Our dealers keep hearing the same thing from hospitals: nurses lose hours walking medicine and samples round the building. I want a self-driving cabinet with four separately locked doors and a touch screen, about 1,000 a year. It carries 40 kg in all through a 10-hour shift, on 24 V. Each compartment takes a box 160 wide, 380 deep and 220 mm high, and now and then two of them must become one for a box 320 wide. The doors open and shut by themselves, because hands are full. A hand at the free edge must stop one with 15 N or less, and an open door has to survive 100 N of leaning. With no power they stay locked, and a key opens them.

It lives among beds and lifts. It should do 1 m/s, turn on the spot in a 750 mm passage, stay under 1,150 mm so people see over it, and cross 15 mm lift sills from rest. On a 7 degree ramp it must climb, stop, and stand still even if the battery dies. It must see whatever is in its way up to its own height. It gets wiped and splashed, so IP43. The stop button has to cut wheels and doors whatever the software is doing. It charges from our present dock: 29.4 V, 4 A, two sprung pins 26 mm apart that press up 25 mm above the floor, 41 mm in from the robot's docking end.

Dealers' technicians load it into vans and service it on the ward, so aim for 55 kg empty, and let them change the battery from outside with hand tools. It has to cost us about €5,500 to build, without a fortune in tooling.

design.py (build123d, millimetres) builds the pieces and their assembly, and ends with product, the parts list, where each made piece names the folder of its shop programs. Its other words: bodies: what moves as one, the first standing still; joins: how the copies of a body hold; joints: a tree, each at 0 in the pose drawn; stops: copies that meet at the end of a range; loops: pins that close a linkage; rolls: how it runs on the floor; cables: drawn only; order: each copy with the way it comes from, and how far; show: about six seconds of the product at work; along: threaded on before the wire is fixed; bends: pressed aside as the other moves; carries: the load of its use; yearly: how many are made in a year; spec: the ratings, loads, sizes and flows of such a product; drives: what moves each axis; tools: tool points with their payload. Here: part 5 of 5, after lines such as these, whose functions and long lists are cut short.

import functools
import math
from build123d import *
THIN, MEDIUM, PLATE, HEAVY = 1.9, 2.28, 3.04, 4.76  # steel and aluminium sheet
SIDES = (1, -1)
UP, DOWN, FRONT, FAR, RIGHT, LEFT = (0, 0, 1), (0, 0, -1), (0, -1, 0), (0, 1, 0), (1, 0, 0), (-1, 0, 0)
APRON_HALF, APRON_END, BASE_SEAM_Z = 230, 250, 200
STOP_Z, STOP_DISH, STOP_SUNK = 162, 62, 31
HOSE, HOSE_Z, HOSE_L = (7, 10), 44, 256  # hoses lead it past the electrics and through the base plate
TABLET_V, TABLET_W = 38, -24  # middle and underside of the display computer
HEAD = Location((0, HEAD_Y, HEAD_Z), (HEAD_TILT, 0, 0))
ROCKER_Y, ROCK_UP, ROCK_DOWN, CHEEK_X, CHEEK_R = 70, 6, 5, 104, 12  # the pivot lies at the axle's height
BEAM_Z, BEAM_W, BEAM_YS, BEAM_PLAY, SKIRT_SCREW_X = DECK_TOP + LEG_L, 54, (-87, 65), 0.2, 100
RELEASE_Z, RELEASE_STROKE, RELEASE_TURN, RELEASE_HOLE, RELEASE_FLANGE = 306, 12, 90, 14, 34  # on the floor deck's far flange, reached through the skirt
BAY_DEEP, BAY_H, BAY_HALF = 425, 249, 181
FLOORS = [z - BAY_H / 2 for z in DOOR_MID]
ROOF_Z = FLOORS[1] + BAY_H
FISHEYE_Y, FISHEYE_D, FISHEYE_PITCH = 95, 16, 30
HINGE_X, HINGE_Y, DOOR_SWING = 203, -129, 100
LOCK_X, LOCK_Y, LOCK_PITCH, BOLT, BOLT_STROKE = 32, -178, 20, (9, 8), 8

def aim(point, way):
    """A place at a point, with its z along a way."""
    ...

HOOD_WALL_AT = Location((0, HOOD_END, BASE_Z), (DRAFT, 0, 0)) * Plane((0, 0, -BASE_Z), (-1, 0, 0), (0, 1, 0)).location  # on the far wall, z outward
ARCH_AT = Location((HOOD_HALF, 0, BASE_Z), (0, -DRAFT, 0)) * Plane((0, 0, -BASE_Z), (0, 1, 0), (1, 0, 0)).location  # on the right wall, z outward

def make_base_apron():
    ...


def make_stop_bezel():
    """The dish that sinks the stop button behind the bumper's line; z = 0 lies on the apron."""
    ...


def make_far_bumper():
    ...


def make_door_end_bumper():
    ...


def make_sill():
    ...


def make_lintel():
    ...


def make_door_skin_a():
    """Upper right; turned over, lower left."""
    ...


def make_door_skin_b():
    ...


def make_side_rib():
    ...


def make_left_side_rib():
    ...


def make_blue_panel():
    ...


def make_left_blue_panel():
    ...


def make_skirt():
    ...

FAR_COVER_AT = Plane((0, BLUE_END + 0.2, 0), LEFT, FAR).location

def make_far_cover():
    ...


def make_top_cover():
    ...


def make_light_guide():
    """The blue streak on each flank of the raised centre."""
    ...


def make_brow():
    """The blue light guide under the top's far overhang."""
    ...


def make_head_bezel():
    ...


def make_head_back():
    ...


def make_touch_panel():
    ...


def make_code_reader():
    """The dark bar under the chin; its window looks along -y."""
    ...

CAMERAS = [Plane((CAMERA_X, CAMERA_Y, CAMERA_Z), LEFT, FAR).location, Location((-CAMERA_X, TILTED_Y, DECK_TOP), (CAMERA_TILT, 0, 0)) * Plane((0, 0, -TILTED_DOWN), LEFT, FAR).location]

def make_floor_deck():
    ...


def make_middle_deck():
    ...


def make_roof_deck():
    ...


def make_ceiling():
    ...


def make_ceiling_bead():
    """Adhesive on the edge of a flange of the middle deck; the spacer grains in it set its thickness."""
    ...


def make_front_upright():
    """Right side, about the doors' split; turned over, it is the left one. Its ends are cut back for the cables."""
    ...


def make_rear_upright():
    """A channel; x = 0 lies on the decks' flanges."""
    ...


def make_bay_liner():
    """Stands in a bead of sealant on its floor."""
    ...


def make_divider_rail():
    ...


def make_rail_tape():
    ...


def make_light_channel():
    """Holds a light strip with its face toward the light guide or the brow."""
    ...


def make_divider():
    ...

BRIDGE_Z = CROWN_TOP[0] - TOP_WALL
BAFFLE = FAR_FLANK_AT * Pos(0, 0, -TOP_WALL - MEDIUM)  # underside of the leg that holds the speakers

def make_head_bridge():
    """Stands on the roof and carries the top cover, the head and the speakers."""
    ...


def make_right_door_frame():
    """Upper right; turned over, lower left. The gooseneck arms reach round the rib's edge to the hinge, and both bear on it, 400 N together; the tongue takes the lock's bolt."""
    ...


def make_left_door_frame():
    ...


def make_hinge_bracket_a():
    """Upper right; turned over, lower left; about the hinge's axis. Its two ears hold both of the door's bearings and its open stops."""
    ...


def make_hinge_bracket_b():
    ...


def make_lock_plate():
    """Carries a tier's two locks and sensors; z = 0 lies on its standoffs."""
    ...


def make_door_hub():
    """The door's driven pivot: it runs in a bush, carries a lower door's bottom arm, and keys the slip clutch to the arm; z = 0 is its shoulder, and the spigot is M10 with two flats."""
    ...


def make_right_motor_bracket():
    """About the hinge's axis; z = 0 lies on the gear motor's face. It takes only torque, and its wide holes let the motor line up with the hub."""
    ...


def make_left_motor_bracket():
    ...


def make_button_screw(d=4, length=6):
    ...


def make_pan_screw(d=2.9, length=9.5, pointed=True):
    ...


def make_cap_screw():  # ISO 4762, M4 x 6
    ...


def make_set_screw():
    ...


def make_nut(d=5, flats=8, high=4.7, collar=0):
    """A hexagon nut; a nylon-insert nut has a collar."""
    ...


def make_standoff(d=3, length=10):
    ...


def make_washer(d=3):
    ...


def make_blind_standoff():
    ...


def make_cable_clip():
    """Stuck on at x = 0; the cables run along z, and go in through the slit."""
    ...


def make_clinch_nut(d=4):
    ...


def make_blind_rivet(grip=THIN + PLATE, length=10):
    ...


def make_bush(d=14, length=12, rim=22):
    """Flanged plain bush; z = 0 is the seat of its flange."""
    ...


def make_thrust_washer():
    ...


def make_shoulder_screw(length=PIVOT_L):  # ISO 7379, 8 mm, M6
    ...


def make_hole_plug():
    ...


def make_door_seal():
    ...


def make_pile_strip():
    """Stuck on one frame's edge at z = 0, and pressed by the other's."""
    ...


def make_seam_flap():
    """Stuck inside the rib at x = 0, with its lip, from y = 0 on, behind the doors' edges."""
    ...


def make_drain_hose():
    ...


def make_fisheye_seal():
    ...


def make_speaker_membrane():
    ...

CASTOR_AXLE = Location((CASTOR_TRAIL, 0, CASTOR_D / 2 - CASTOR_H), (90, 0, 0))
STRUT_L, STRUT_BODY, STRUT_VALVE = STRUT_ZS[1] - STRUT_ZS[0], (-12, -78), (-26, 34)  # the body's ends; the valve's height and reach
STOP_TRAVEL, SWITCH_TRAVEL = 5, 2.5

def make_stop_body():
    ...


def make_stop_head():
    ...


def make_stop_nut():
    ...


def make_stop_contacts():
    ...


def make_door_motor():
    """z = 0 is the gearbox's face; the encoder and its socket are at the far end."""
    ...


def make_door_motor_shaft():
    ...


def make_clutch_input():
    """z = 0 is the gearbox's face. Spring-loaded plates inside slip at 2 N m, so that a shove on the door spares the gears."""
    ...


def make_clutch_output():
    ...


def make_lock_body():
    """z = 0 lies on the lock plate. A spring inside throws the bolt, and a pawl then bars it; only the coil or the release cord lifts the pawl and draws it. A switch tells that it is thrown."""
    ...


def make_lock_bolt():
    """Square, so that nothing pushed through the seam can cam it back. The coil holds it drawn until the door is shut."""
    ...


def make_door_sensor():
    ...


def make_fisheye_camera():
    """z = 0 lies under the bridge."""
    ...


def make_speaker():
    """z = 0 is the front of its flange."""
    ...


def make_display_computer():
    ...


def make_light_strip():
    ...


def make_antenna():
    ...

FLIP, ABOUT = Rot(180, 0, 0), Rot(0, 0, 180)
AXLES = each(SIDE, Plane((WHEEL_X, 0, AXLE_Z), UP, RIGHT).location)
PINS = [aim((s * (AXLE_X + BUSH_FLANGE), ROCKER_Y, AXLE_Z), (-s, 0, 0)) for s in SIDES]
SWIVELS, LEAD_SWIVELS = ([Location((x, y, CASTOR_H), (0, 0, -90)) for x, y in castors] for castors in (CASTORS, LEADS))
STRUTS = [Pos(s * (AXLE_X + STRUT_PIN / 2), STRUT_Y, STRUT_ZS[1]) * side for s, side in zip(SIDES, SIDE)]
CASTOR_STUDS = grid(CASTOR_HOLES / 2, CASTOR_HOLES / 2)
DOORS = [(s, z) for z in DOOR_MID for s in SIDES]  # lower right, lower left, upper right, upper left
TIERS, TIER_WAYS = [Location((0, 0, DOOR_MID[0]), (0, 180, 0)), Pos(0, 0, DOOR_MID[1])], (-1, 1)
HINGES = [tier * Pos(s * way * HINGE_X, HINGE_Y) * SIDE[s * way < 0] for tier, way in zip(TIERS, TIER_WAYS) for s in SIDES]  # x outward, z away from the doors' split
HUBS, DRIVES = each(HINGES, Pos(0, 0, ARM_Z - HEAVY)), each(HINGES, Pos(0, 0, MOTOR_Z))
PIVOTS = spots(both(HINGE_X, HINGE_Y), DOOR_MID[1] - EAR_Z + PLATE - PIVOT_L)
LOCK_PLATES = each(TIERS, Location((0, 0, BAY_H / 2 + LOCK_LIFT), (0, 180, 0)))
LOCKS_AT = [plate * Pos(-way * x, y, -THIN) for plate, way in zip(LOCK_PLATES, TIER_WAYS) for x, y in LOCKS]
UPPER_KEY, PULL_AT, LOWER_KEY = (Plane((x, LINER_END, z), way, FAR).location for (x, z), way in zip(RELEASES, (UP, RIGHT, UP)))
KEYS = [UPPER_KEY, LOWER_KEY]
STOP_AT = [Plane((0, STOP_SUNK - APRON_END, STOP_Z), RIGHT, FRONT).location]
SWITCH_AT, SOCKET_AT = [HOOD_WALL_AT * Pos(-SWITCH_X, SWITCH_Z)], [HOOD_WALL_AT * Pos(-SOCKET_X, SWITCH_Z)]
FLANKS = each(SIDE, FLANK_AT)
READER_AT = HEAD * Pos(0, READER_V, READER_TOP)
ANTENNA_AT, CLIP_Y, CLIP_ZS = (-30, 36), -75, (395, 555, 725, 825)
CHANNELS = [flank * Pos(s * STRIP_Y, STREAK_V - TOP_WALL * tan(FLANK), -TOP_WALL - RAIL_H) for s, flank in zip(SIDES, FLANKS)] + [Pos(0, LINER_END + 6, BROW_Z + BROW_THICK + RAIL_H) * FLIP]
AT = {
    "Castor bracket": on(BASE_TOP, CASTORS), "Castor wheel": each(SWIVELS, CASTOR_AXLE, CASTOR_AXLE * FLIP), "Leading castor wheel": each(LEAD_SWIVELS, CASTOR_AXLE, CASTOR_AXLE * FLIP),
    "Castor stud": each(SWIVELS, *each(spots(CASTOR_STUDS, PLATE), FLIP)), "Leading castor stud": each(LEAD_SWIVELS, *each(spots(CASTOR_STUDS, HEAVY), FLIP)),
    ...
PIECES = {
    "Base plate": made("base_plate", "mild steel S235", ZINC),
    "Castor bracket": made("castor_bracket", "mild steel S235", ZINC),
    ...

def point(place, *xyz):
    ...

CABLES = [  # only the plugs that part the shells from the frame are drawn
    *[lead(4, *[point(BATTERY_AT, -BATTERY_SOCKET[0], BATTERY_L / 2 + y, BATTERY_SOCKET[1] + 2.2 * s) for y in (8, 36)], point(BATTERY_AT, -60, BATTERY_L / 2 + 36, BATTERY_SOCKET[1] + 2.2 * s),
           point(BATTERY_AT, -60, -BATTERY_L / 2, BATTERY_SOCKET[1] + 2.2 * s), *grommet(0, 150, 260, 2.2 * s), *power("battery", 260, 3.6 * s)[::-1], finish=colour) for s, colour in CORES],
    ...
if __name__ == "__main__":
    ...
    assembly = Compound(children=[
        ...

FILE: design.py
        Location((0, 0, FLOORS[0])) * make_floor_deck(),  # Floor deck-1
        Location((0, 0, FLOORS[1])) * make_middle_deck(),  # Middle deck-1
        Location((0, 0, ROOF_Z)) * make_roof_deck(),  # Roof deck-1
        Location((0, 0, FLOORS[0] + BAY_H)) * make_ceiling(),  # Ceiling-1
        *(AT["Ceiling bead"] * make_ceiling_bead()),  # Ceiling bead
        *(AT["Bay liner"] * make_bay_liner()),  # Bay liner
        *(AT["Front upright"] * make_front_upright()),  # Front upright
        *(AT["Rear upright"] * make_rear_upright()),  # Rear upright
        *(AT["Beam rivet"] * make_blind_rivet(2 * THIN + PLATE + BEAM_PLAY, 12)),  # Beam rivet
        *(AT["Frame rivet"] * make_blind_rivet(THIN + PLATE, 10)),  # Frame rivet
        *(AT["Liner screw, nylon patch"] * make_button_screw(3, 6)),  # Liner screw, nylon patch
        *(AT["Cable clip"] * make_cable_clip()),  # Cable clip
        *(AT["Divider rail"] * make_divider_rail()),  # Divider rail
        *(AT["Divider rail"] * make_rail_tape()),  # Rail tape
        *(AT["Divider"] * make_divider()),  # Divider
        *(AT["Door seal"] * make_door_seal()),  # Door seal
        *(AT["Pile strip"] * make_pile_strip()),  # Pile strip
        *(AT["Seam flap"] * make_seam_flap()),  # Seam flap
        *(AT["Drain hose"] * make_drain_hose()),  # Drain hose
        Location() * make_skirt(),  # Skirt-1
        *(AT["Skirt screw"] * make_pan_screw(3.5, 9.5)),  # Skirt screw
        *(AT["Cabin screw"] * make_button_screw(6, 16)),  # Cabin screw
        *(AT["Hole plug"] * make_hole_plug()),  # Hole plug
        *(AT["Lock standoff"] * make_blind_standoff()),  # Lock standoff
        *(LOCK_PLATES * make_lock_plate()),  # Lock plate
        *(AT["Lock plate screw"] * make_button_screw(4, 8)),  # Lock plate screw
        *(LOCKS_AT * make_lock_body()),  # Lock body
        *(LOCKS_AT * make_lock_bolt()),  # Lock bolt
        *(AT["Door sensor"] * make_door_sensor()),  # Door sensor
        *(AT["Lock screw"] * make_button_screw(3, 6)),  # Lock screw
        *(TIERS * make_right_door_frame()),  # Right door frame
        *(TIERS * make_left_door_frame()),  # Left door frame
        *(TIERS * make_door_skin_a()),  # Door skin A
        *(TIERS * make_door_skin_b()),  # Door skin B
        *(AT["Skin screw"] * make_pan_screw(2.9, 11)),  # Skin screw
        *(AT["Hinge bracket A"] * make_hinge_bracket_a()),  # Hinge bracket A
        *(AT["Hinge bracket B"] * make_hinge_bracket_b()),  # Hinge bracket B
        *(AT["Hinge screw"] * make_button_screw(4, 6)),  # Hinge screw
        *(AT["Door stop"] * make_cap_screw()),  # Door stop
        *(AT["Hub bush"] * make_bush(14, 5, 22)),  # Hub bush
        *(AT["Thrust washer"] * make_thrust_washer()),  # Thrust washer
        *(HUBS * make_door_hub()),  # Door hub
        *(AT["Hub nut"] * make_nut(10, 16, 5)),  # Hub nut
        *(AT["Set screw"] * make_set_screw()),  # Set screw
        *(AT["Door bush"] * make_bush(8, 5.5, 15)),  # Door bush
        *(PIVOTS * make_shoulder_screw()),  # Pivot screw
        *(AT["Pivot nut"] * make_nut(6, 10, 7, 1.8)),  # Pivot nut
        *(DRIVES * make_door_motor()),  # Door motor
        *(DRIVES * make_door_motor_shaft()),  # Door motor shaft
        *(DRIVES * make_clutch_input()),  # Clutch input
        *(DRIVES * make_clutch_output()),  # Clutch output
        *(AT["Right motor bracket"] * make_right_motor_bracket()),  # Right motor bracket
        *(AT["Left motor bracket"] * make_left_motor_bracket()),  # Left motor bracket
        *(AT["Motor screw"] * make_button_screw(3, 6)),  # Motor screw
        *(AT["Motor bracket screw"] * make_button_screw(3, 6)),  # Motor bracket screw
        Location() * make_side_rib(),  # Side rib-1
        Location() * make_left_side_rib(),  # Left side rib-1
        Location() * make_blue_panel(),  # Blue panel-1
        Location() * make_left_blue_panel(),  # Left blue panel-1
        *(AT["Blue panel screw"] * make_pan_screw(2.9, 9.5)),  # Blue panel screw
        *(AT["Rib washer"] * make_washer(3)),  # Rib washer
        *(AT["Rib screw, nylon patch"] * make_button_screw(3, 6)),  # Rib screw, nylon patch
        *(AT["Cover standoff"] * make_standoff(3, 12)),  # Cover standoff
        FAR_COVER_AT * make_far_cover(),  # Far cover-1
        *(AT["Far cover screw"] * make_button_screw(3, 8)),  # Far cover screw
        Location() * make_sill(),  # Sill-1
        *(AT["Sill screw"] * make_button_screw(4, 8)),  # Sill screw
        *(AT["Sill end screw"] * make_pan_screw(4.2, 19)),  # Sill end screw
        Location() * make_base_apron(),  # Base apron-1
        aim((0, -APRON_END, STOP_Z), FRONT) * make_stop_bezel(),  # Stop bezel-1
        *(STOP_AT * make_stop_body()),  # Emergency stop body
        *(STOP_AT * make_stop_head()),  # Emergency stop head
        *(STOP_AT * make_stop_nut()),  # Emergency stop nut
        *(STOP_AT * make_stop_contacts()),  # Emergency stop contacts
        Location() * make_far_bumper(),  # Far bumper-1
        ABOUT * make_door_end_bumper(),  # Door end bumper-1
        *(AT["Shell screw"] * make_pan_screw(4.2, 19)),  # Shell screw
        *(AT["Bumper screw"] * make_button_screw(4, 8)),  # Bumper screw
        *(AT["Lintel standoff"] * make_standoff(3, 25)),  # Lintel standoff
        Location() * make_lintel(),  # Lintel-1
        *(AT["Lintel screw"] * make_button_screw(3, 8)),  # Lintel screw
        *(AT["Brow standoff"] * make_standoff(3, 16)),  # Brow standoff
        Location() * make_brow(),  # Brow-1
        *(AT["Brow screw"] * make_button_screw(3, 16)),  # Brow screw
        Location() * make_head_bridge(),  # Head bridge-1
        *(AT["Bridge rivet"] * make_blind_rivet(THIN + MEDIUM, 8)),  # Bridge rivet
        *(AT["Clinch nut"] * make_clinch_nut()),  # Clinch nut
        Location((0, FISHEYE_Y, BRIDGE_Z - MEDIUM)) * make_fisheye_camera(),  # Fisheye camera-1
        *(AT["Fisheye screw"] * make_pan_screw(2, 6, False)),  # Fisheye screw
        Location((0, FISHEYE_Y, BRIDGE_Z - MEDIUM)) * make_fisheye_seal(),  # Fisheye seal-1
        *(AT["Speaker"] * make_speaker()),  # Speaker
        *(AT["Speaker screw"] * make_pan_screw(2, 6, False)),  # Speaker screw
        Location() * make_top_cover(),  # Top cover-1
        *(AT["Light guide"] * make_light_guide()),  # Light guide

        *(CHANNELS * make_light_channel()),  # Light channel
        *(AT["Light strip"] * make_light_strip()),  # Light strip
        *(AT["Speaker membrane"] * make_speaker_membrane()),  # Speaker membrane
        *(AT["Antenna"] * make_antenna()),  # Antenna
        *(AT["Top cover screw"] * make_button_screw(4, 8)),  # Top cover screw
        HEAD * make_head_back(),  # Head back-1
        *(AT["Neck screw"] * make_pan_screw(3.5, 13)),  # Neck screw
        HEAD * Pos(0, TABLET_V, TABLET_W) * make_display_computer(),  # Display computer-1
        *(AT["Computer screw"] * make_pan_screw(2.9, 9.5)),  # Computer screw
        HEAD * make_head_bezel(),  # Head bezel-1
        READER_AT * make_code_reader(),  # Code reader-1
        *(AT["Reader screw"] * make_pan_screw(2.9, 9.5)),  # Reader screw
        *(AT["Bezel screw"] * make_pan_screw(2.9, 9.5)),  # Bezel screw
        HEAD * make_touch_panel(),  # Touch panel-1
    ])


# ---------------------------------------------------------------- the product
def some(name, *numbers):
    return [f"{name}-{k}" for k in numbers]


def every(name, first=1, last=None):
    return some(name, *range(first, (last or len(AT[name])) + 1))


def put(copies, way=None, travel=30):
    copies = [copies] if isinstance(copies, str) else copies
    return {"put": copies, "from": [round(v, 4) for v in way], "travel": travel} if way else {"put": copies}


def group(name, *steps):
    return {"group": name, "steps": list(steps)}


def halves(name, way, travel=30):
    """Two steps: the copies on the right side come along a way, those on the left against it."""
    half = len(AT[name]) // 2
    return [put(every(name, 1, half), way, travel), put(every(name, half + 1), -Vector(way), travel)]


def joined(copies, hosts, how):
    return [[copy, host, how] for copy, host in zip(copies, [hosts] * len(copies) if isinstance(hosts, str) else hosts)]


def normal(place, sign=1):
    return Plane(place).z_dir * sign


def joint(name, kind, on_body, place, axis, **more):
    return {"name": name, "type": kind, "on": on_body, "moves": name, "at": [round(v, 3) for v in place.position], "axis": [round(v, 4) for v in axis], **more}


HANDS = ("right", "left")
DOOR_NAMES = [f"{tier} {hand} door" for tier in ("lower", "upper") for hand in HANDS]
LOCK_NAMES = [name.replace("door", "lock") for name in DOOR_NAMES]
CARRIERS = ["Wheel carrier-1", "Left wheel carrier-1"]
DOOR_FRAMES, DOOR_SKINS, HINGE_BRACKETS, BRACKETS = ([f"{left}-1", f"{right}-1", f"{right}-2", f"{left}-2"] for right, left in (
    ("Right door frame", "Left door frame"), ("Door skin A", "Door skin B"), ("Hinge bracket A", "Hinge bracket B"), ("Right motor bracket", "Left motor bracket")))
DIVIDERS, BAY_FACES = ("lower divider", "upper divider"), ["Floor deck-1", "Ceiling-1", "Middle deck-1", "Roof deck-1"]
RAIL_TAPES = every("Rail tape", 1, len(BAY_FACES))
HEAD_UP, WALL_OUT = normal(HEAD), normal(HOOD_WALL_AT)
bodies, joints, stops, drives, loops = {"frame": ["Base plate-1"]}, [], [], [], []
chassis_steps, door_steps, motor_steps = [], [], []


def castor(name, on_body, swivel, fork, wheels):
    bodies[name] = [fork]
    joints.append(joint(name, "hinge", on_body, swivel, UP))
    for letter, copy in zip("ab", wheels):
        bodies[f"{name} wheel {letter}"] = [copy]
        joints.append(joint(f"{name} wheel {letter}", "hinge", name, swivel * CASTOR_AXLE, LEFT))
    return [fork, *wheels]


def locks(tier, way):
    """Steps that hang one tier's locks and sensors on their deck."""
    name, pair, four = f"locks {tier}", (2 * tier - 1, 2 * tier), (4 * tier - 3, 4 * tier)
    return [put(every("Lock standoff", *four), -Vector(way)),
            group(name, put(f"Lock plate-{tier}"), put(some("Door sensor", *pair) + some("Lock body", *pair) + some("Lock bolt", *pair), way), put(every("Lock screw", 6 * tier - 5, 6 * tier), -Vector(way))),
            put("@" + name, way), put(every("Lock plate screw", *four), way)]


for k, (hand, s) in enumerate(zip(HANDS, SIDES), 1):
    carrier, wheel, pair, out, inward = hand + " carrier", hand + " wheel", (2 * k - 1, 2 * k), (s, 0, 0), (-s, 0, 0)
    fixed = some("Hub motor stator", k) + some("Hub brake", k) + some("Hub motor encoder", k) + some("Hub bearing inner ring", *pair)
    studs, nuts = every("Leading castor stud", 4 * k - 3, 4 * k), every("Castor nut", 4 * k + 5, 4 * k + 8)
    bodies[carrier] = [CARRIERS[k - 1], *some("Rocker bush", *pair), *fixed, f"Axle nut-{k}", f"Leading castor mount-{k}", *studs, *nuts, f"Strut screw-{pair[0]}", f"Strut nut-{pair[0]}"]
    strut, cylinder, rod = hand + " strut", f"Strut body-{k}", f"Strut rod-{k}"
    bodies[strut], bodies[strut + " rod"] = [cylinder], [rod]
    bodies[wheel] = some("Hub motor rotor", k) + some("Hub motor cover", k) + some("Hub brake disc", k) + some("Tyre", k) + some("Hub bearing outer ring", *pair)
    joints += [joint(carrier, "hinge", "frame", PINS[k - 1], RIGHT, range=[-ROCK_DOWN, ROCK_UP], holds_by="load"), joint(wheel, "hinge", carrier, AXLES[k - 1], LEFT)]
    joints += [joint(strut, "hinge", "frame", STRUTS[k - 1], RIGHT), joint(strut + " rod", "slide", strut, STRUTS[k - 1], DOWN, holds_by=[cylinder, rod])]
    loops.append({"between": [strut + " rod", carrier], "at": list(point(STRUTS[k - 1], 0, 0, -STRUT_L)), "axis": RIGHT})
    stops += [{"joint": carrier, "at": end, "between": [CARRIERS[k - 1], f"Stop ring-{n}"]} for end, n in ((ROCK_UP, k), (-ROCK_DOWN, k + 2))]
    drives.append({"joint": wheel, "by": [f"Hub motor stator-{k}", f"Hub motor rotor-{k}"], "rated": 8, "peak": 17.5, "speed": 810, "brake": True})
    trailing = castor(f"castor {k}", "frame", SWIVELS[k - 1], f"Castor hood-{k}", some("Castor wheel", *pair))
    leading = castor(f"castor {k + 2}", carrier, LEAD_SWIVELS[k - 1], f"Leading castor fork-{k}", some("Leading castor wheel", *pair))
    chassis_steps += [group(hand + " drive", put(CARRIERS[k - 1]), put(studs, UP), put(f"Rocker bush-{pair[0]}", out), put(f"Rocker bush-{pair[1]}", inward),
                            group(hand + " post", put(f"Rocker post-{k}"), put(some("Dowel", *pair), DOWN), put(f"Rocker pin-{k}", inward)), put(f"@{hand} post", out, 45), put(f"Rocker washer-{k}", inward), put(f"Rocker screw-{k}", inward),
                            put([cylinder, rod], out), put(f"Strut screw-{pair[0]}", out), put(f"Strut nut-{pair[0]}", inward),
                            put(fixed + bodies[wheel], out, 50), put(f"Axle nut-{k}", inward), put([f"Leading castor mount-{k}", *leading], DOWN, 60), put(nuts, DOWN, 9.5)),
                      put(f"Stop ring-{k}", UP), put(f"@{hand} drive", UP, 140), group(hand + " stop", put(f"Rocker stop-{k}"), put(f"Stop ring-{k + 2}", DOWN, 45)), put(f"@{hand} stop", UP, 45),
                      group(hand + " castor", put(f"Castor bracket-{k}"), put(every("Castor stud", 4 * k - 3, 4 * k), UP), put([f"Castor mount-{k}", *trailing], DOWN, 60),
                            put(every("Castor nut", 4 * k - 3, 4 * k), DOWN, 7.5)), put(f"@{hand} castor", UP, 100)]

for k, (door, lock, (s, z)) in enumerate(zip(DOOR_NAMES, LOCK_NAMES, DOORS), 1):
    screws, seals, frame = every("Skin screw", 4 * k - 3, 4 * k), some("Door seal", 2 * k - 1, 2 * k), DOOR_FRAMES[k - 1]
    out, away = (s, 0, 0), normal(HINGES[k - 1])
    clutch, pile = [f"Clutch input-{k}", f"Clutch output-{k}"], some("Pile strip", (k + 1) // 2) * (s > 0)
    bodies[door] = [frame, DOOR_SKINS[k - 1], *screws, *seals, *pile, *clutch, *some("Set screw", k, k + 4)] + [f"{name}-{k}" for name in ("Door hub", "Hub nut", "Door bush", "Door motor shaft")]
    bodies[lock] = some("Lock bolt", k)
    joints += [joint(lock, "slide", "frame", LOCKS_AT[k - 1], normal(LOCKS_AT[k - 1], -1), range=[0, BOLT_STROKE]),
               joint(door, "hinge", "frame", HINGES[k - 1], (0, 0, s), range=[0, DOOR_SWING], after={lock: BOLT_STROKE})]
    stops += [{"joint": lock, "at": end, "between": [f"Lock bolt-{k}", f"Lock body-{k}"]} for end in (0, BOLT_STROKE)] + [{"joint": door, "at": DOOR_SWING, "between": [frame, f"Door stop-{2 * k}"]}]
    drives += [{"joint": door, "by": [f"Door motor-{k}", f"Door motor shaft-{k}"], "rated": 1.5, "peak": 2, "speed": 120},
               {"joint": lock, "by": [f"Lock body-{k}", f"Lock bolt-{k}"], "rated": 5, "peak": 8, "speed": 80}]
    door_steps += [group(door + " leaf", put(frame), put(f"Door bush-{k}", away),
                         group(door + " hinge", put(HINGE_BRACKETS[k - 1]), put(f"Hub bush-{k}", UP), put(f"Door stop-{2 * k - 1}", DOWN), put(f"Door stop-{2 * k}", UP)), put(f"@{door} hinge", out, 40),
                         put(f"Door hub-{k}", -away, 35), put(f"Hub nut-{k}", away), put(seals, FAR), *[put(strip, LEFT) for strip in pile], put(DOOR_SKINS[k - 1], FRONT, 60), put(screws, FAR)),
                   {**put(f"@{door} leaf", FRONT, 130), "aside": {f"Lock bolt-{k}": list(normal(LOCKS_AT[k - 1], -BOLT_STROKE))}}]
    motor_steps += [group(door + " drive", put([f"Door motor-{k}", f"Door motor shaft-{k}"]), put(BRACKETS[k - 1], away), put(every("Motor screw", 4 * k - 3, 4 * k), away), put(clutch, away), put(f"Set screw-{k + 4}", out)),
                    {"put": [f"@{door} drive"], "path": [[0, 0, round(-14 * away.Z)], [s * 40, 0, 0]]}, put(f"Set screw-{k}", out)]

for k, name in enumerate(DIVIDERS, 1):
    bodies[name] = some("Divider", k)
    opened = {**{lock: BOLT_STROKE for lock in LOCK_NAMES[2 * k - 2:2 * k]}, **{door: DOOR_SWING for door in DOOR_NAMES[2 * k - 2:2 * k]}}
    joints.append(joint(name, "slide", "frame", AT["Divider"][k - 1], FRONT, range=[0, BAY_DEEP], comes_out=True, after=opened))
    stops.append({"joint": name, "at": 0, "between": [f"Divider-{k}", f"Bay liner-{k}"]})

# What the cords work lies inside the bought units
for k, name in enumerate(("upper locks' release", "lower locks' release"), 1):
    bodies[name], pair = some("Key plug", k), [f"Key plug-{k}", f"Key cylinder-{k}"]
    joints.append(joint(name, "hinge", "frame", KEYS[k - 1], FAR, range=[0, RELEASE_TURN], holds_by=pair))
    stops += [{"joint": name, "at": end, "between": pair} for end in (0, RELEASE_TURN)]

name, pair = "brakes' release", ["Release knob-1", "Release pull-1"]
bodies[name] = pair[:1]
joints.append(joint(name, "turn-slide", "frame", PULL_AT, FAR, range={"slide": [0, RELEASE_STROKE], "turn": [0, RELEASE_TURN]}, after={name + ".slide": RELEASE_STROKE}, holds_by=pair))
stops += [{"joint": name + ".slide", "at": end, "between": pair} for end in (0, RELEASE_STROKE)]

for name, head, case_copy, place, travel in (("stop button", "Emergency stop head-1", "Emergency stop body-1", STOP_AT[0], STOP_TRAVEL), ("power button", "Power switch button-1", "Power switch-1", SWITCH_AT[0], SWITCH_TRAVEL)):
    bodies[name] = [head]
    joints.append(joint(name, "slide", "frame", place, normal(place, -1), range=[0, travel]))
    stops.append({"joint": name, "at": travel, "between": [head, case_copy]})

joins = [
    *joined(every("Rocker bush"), [copy for copy in CARRIERS for _ in SIDES], "press"), *joined(some("Rocker pin", 1, 2), every("Rocker post"), "press"), *joined(every("Stop ring"), every("Rocker stop") * 2, "press"),
    *joined(every("Dowel"), [copy for copy in every("Rocker post") for _ in SIDES], "press"),
    *joined(every("Door bush"), DOOR_FRAMES, "press"), *joined(every("Hub bush"), HINGE_BRACKETS, "press"), *joined(every("Board standoff"), ["Top plate-1"] * 8 + ["Roof deck-1"] * 4, "press"),
    *joined(every("Sill standoff"), "Top plate-1", "press"), *joined(every("Cover standoff"), ["Middle deck-1"] * 2 + ["Roof deck-1"] * 2, "press"),
    *joined(every("Lock standoff"), ["Floor deck-1"] * 4 + ["Roof deck-1"] * 4, "press"),
    *joined(every("Lintel standoff") + every("Brow standoff"), "Roof deck-1", "press"), *joined(every("Clinch nut"), "Head bridge-1", "press"), ["Release nut-1", "Floor deck-1", "press"],
    ["Cord splitter-1", every("Grommet")[-1], "press"],
    *joined(every("Castor stud") + every("Leading castor stud"), [copy for copy in every("Castor bracket") + CARRIERS for _ in CASTOR_STUDS], "press"),
    *joined(every("Camera window") + ["Hood dam-1", "Hatch seal-1", "Far bumper switch-1"], "Base hood-1", "glue"), *joined(every("Rivet nut"), "Base hood-1", "stake"),
    *joined(every("Cable clip"), [copy for copy in every("Front upright") for _ in CLIP_ZS], "glue"),
    *joined(every("Ultrasonic sensor"), "Base hood-1", "press"), *joined(every("Hole plug"), "Floor deck-1", "snap"), ["Hood plug-1", "Top plate-1", "snap"], *joined(every("Lead plug"), ["Top plate-1", "Roof deck-1"], "glue"),
    *joined(every("Screw block"), ["Base hood-1"] * 4 + ["Base apron-1"] * 4 + ["Sill-1"] * 2, "glue"), *joined(["Stop bezel-1", "Beacon receiver-1", "Door end bumper switch-1"], "Base apron-1", "glue"),
    *joined(every("Battery pad"), every("Battery strap"), "glue"), *joined(every("Bay liner"), ["Floor deck-1", "Middle deck-1"], "glue"),
    *joined(RAIL_TAPES, BAY_FACES, "glue"), *joined(every("Divider rail"), RAIL_TAPES, "glue"),  # a jig centres the rails
    *joined(every("Ceiling bead"), "Middle deck-1", "glue"), *joined(every("Ceiling bead"), "Ceiling-1", "glue"),
    *joined(every("Pile strip"), DOOR_FRAMES[::2], "glue"), *joined(every("Seam flap"), ["Side rib-1", "Left side rib-1"] * 2, "glue"), *joined(every("Drain hose"), "Sill-1", "press"),
    *joined(every("Door seal"), [copy for copy in DOOR_FRAMES for _ in SIDES], "glue"), *joined(every("Light guide") + every("Antenna") + every("Speaker membrane"), "Top cover-1", "glue"),
    *joined(every("Light channel"), ["Top cover-1", "Top cover-1", "Brow-1"], "glue"), *joined(every("Light strip"), every("Light channel"), "glue"), ["Touch panel-1", "Head bezel-1", "glue"],
]

# Hub and strut nuts, set screws, door stops, hinge screws, bumper screws and the chassis screws that have no lock nut go in with thread lock, and the hole plugs with sealant.
# Leads are plugged in as their units go in. Hood, apron and top are wired on the bench, and each joins the frame by one plug.
order = [
    put("Base plate-1"),
    group("dock", put("Dock block-1"), put(every("Dock contact"), DOWN), put(every("Contact washer"), UP), put(every("Contact nut"), UP)), put("@dock", DOWN), put(every("Dock screw"), UP),
    *[put([f"Ring terminal-{k}", f"Terminal sleeve-{k}"], UP) for k in (1, 2)], put(every("Terminal nut"), UP),
    group("runners", put("Battery stop-1"), put(every("Battery runner"), FAR), put(every("Battery stop screw", 1, 2), FRONT)), put("@runners", UP), put(every("Runner screw"), DOWN),
    *[step for k in (1, 2) for step in (group(f"strap {k}", put(f"Battery strap-{k}"), put(f"Battery pad-{k}", DOWN, 120)), put(f"@strap {k}", UP))], put(every("Strap screw"), UP),
    *chassis_steps, put(every("Castor bracket screw"), UP), put(every("Chassis post"), UP), put(every("Base screw"), DOWN), put(every("Bumper bar"), UP), put(every("Bumper bar screw"), UP),
    group("electrics", put("Top plate-1"), put(every("Board standoff", 1, 8), DOWN), put(every("Sill standoff"), FAR), put(every("Grommet"), UP, 10), put("Cord splitter-1", UP),
          put(every("Cabin leg"), UP), put(every("Leg screw"), DOWN), put(["Lidar-1", "Inertial unit-1"], UP), put(every("Lidar screw"), DOWN), put(every("Inertial unit screw"), UP),
          *[step for k, camera in enumerate(CAMERAS, 1) for step in (put(f"Depth camera-{k}", normal(camera)), put(some("Camera screw", 2 * k - 1, 2 * k), normal(camera, -1)))],
          put("Hood plug-1", FAR), put("Lead plug-1", DOWN),
          put(["Servo driver-1", "Chassis computer-1"], DOWN), put(every("Case screw, thread lock"), DOWN)),
    put("@electrics", UP, 60), put(every("Top plate screw"), UP), put("Strut screw-2", RIGHT), put("Strut screw-4", LEFT), put("Strut nut-2", LEFT, 12), put("Strut nut-4", RIGHT, 12),
    put(["Power board-1", "Door board-1"], UP), put(every("Board screw", 1, 8), UP),
    group("cabin", put("Floor deck-1"), *locks(1, DOWN), put("Rail tape-1", UP), put("Divider rail-1", UP), put("Release nut-1", FRONT),
          put(every("Key cylinder") + some("Key plug", 1, 2), FAR, 45), put(some("Key cylinder nut", 1, 2), FRONT, 45), put(every("Cross beam"), DOWN),
          *halves("Front upright", RIGHT), *halves("Rear upright", RIGHT), *halves("Beam rivet", RIGHT), put("Bay liner-1", UP, 570),
          group("shelf", put("Middle deck-1"), put(every("Cover standoff", 1, 2), FRONT), put("Rail tape-3", UP), put("Divider rail-3", UP),
                put(every("Ceiling bead"), DOWN), put("Ceiling-1", DOWN), put("Rail tape-2", DOWN), put("Divider rail-2", DOWN)), put("@shelf", UP, 325), put("Bay liner-2", UP, 300),
          group("roof", put("Roof deck-1"), put(every("Board standoff", 9) + every("Lintel standoff") + every("Brow standoff"), DOWN), put(every("Cover standoff", 3), FRONT), *locks(2, UP),
                put(["Door board-2", "Lead plug-2"], UP), put(every("Board screw", 9), UP),
                group("bridge", put("Head bridge-1"), put(every("Clinch nut"), DOWN), put("Fisheye camera-1", DOWN), put(every("Fisheye screw"), DOWN), put("Fisheye seal-1", UP),
                      put(every("Speaker"), normal(BAFFLE, -1)), put(every("Speaker screw"), normal(BAFFLE, -1))),
                put("@bridge", UP), put(every("Bridge rivet"), DOWN), put("Rail tape-4", DOWN), put("Divider rail-4", DOWN)),
          put("@roof", UP, 55), *halves("Frame rivet", RIGHT), *halves("Liner screw, nylon patch", LEFT), put("Skirt-1", DOWN, 130), put(every("Skirt screw"), DOWN),
          put(["Release pull-1", "Release knob-1"], FAR)),
    put("@cabin", UP, 60), put(every("Cabin screw"), UP, 50), put(every("Hole plug"), UP), put(every("Divider"), FRONT, BAY_DEEP),
    *door_steps, put("Thrust washer-1", RIGHT), put("Thrust washer-2", LEFT), *[{"put": [f"{name}-{k}"], "path": [[0, 0, z], [s * 40, 0, 0]]} for name, z in (("Pivot screw", 35), ("Pivot nut", -12)) for k, s in enumerate(SIDES, 1)],
    *halves("Hinge screw", RIGHT), *motor_steps, *halves("Motor bracket screw", RIGHT), *halves("Cable clip", RIGHT),
    group("right side", put("Side rib-1"), put(some("Seam flap", 1, 3), LEFT), put("Blue panel-1", LEFT), put(every("Blue panel screw", 1, 4), LEFT)), put("@right side", RIGHT, 110),
    group("left side", put("Left side rib-1"), put(some("Seam flap", 2, 4), RIGHT), put("Left blue panel-1", RIGHT), put(every("Blue panel screw", 5), RIGHT)), put("@left side", LEFT, 110),
    *halves("Rib washer", RIGHT), *halves("Rib screw, nylon patch", RIGHT),
    put("Far cover-1", FAR), put(every("Far cover screw"), FAR),
    group("sill", put("Sill-1"), put(every("Screw block", 9), FAR, 60)), put("@sill", FRONT, 200), put(every("Sill screw"), FRONT), put(every("Sill end screw"), FAR), put(every("Drain hose"), DOWN, HOSE_L),
    group("apron", put("Base apron-1"), put(every("Screw block", 5, 8), DOWN), put("Stop bezel-1", FRONT, 40), put(["Emergency stop body-1", "Emergency stop head-1"], FRONT, 50),
          put("Emergency stop nut-1", FAR), put("Emergency stop contacts-1", FAR), put("Beacon receiver-1", FAR), put("Door end bumper switch-1", FRONT, 150)),
    put("@apron", FRONT, 200),
    group("hood", put("Base hood-1"), put(every("Screw block", 1, 4), DOWN), put(every("Camera window"), -WALL_OUT), put(every("Ultrasonic sensor") + every("Rivet nut") + ["Hatch seal-1"], WALL_OUT),
          put("Hood dam-1", UP), put("Far bumper switch-1", FAR, 150), put("Wheel cover-1", normal(ARCH_AT)), put("Left wheel cover-1", normal(ABOUT * ARCH_AT)),
          put(every("Wheel cover screw", 1, 3), normal(ARCH_AT, -1)), put(every("Wheel cover screw", 4), normal(ABOUT * ARCH_AT, -1)),
          put(["Power switch-1", "Power switch button-1", "Charging socket-1"], WALL_OUT, 40), put(["Power switch nut-1", "Charging socket nut-1"], -WALL_OUT, 40)),
    put("@hood", FAR, 370), put("Far bumper-1", FAR, 170), put("Door end bumper-1", FRONT, 170), put(every("Shell screw") + every("Bumper screw"), DOWN),
    put(["Lintel-1", "Brow-1"], UP, 40), put(every("Lintel screw") + every("Brow screw"), UP),
    group("brow light", put("Light channel-3"), put("Light strip-3", DOWN)), put("@brow light", UP),
    group("top", put("Top cover-1"), put(every("Speaker membrane"), normal(BAFFLE, -1)),
          *[step for k, flank in enumerate(FLANKS, 1) for step in (put(f"Light guide-{k}", normal(flank)), group(f"light {k}", put(f"Light channel-{k}"), put(f"Light strip-{k}", normal(flank))),
                                                                   put(f"@light {k}", normal(flank, -1)), put(f"Antenna-{k}", normal(flank, -1)))],
          group("head", put("Head back-1"), put("Display computer-1", HEAD_UP), put(every("Computer screw"), HEAD_UP),
                group("bezel", put("Head bezel-1"), put("Touch panel-1", HEAD_UP), put("Code reader-1", -HEAD_UP), put(every("Reader screw"), -HEAD_UP)),
                put("@bezel", HEAD_UP, 40), put(every("Bezel screw"), -HEAD_UP)),
          put("@head", HEAD_UP), put(every("Neck screw"), -HEAD_UP)),
    put("@top", UP, 100), put(every("Top cover screw"), UP),
    put("Battery-1", FAR, 380), put("Battery stop-2", FAR, 160), put(every("Battery stop screw", 3), FAR, 160),
    put("Battery hatch-1", WALL_OUT), put(every("Hatch screw"), WALL_OUT),
]

product = {
    "name": "Hospital delivery robot with four locked doors",
    "yearly": 1000,
    "pieces": PIECES, "bodies": bodies, "joins": joins, "joints": joints, "stops": stops, "loops": loops, "drives": drives, "order": order,
    "cables": CABLES,
    "bends": [list(pair) for pair in zip(every("Door seal") + every("Pile strip") + every("Seam flap"), BAY_FACES[:2] * 2 + BAY_FACES[2:] * 2 + DOOR_FRAMES[1::2] + DOOR_SKINS)],
    "rolls": {"along": [0, 1, 0], "wheels": [[hand + " wheel", f"Tyre-{k}"] for k, hand in enumerate(HANDS, 1)] + [[name, copies[0]] for name, copies in bodies.items() if " wheel " in name]},
    "tools": [{"on": "Middle deck-1", "at": [0, 0, FLOORS[1]], "payload_kg": 40}],  # shared by both tiers in use
    "carries": [{"on": ["Floor deck-1"], "newtons": 200}, {"on": ["Middle deck-1"], "newtons": 200}],
    "show": [{"move": {"roll": -500}, "seconds": 1.6}, {"move": {lock: BOLT_STROKE for lock in LOCK_NAMES}, "seconds": 0.3}, {"move": {door: DOOR_SWING for door in DOOR_NAMES[2:]}, "seconds": 1},
             {"move": {door: DOOR_SWING for door in DOOR_NAMES[:2]}, "seconds": 1}, {"move": {door: 0 for door in DOOR_NAMES}, "seconds": 1.2}, {"move": {lock: 0 for lock in LOCK_NAMES}, "seconds": 0.3},
             {"move": {"roll": 0}, "seconds": 1.6}],
    "spec": {"size": [518, 488, 1021], "grams": 55000, "volts": 24, "watts": 36, "run_hours": 10, "ip": 43},
}
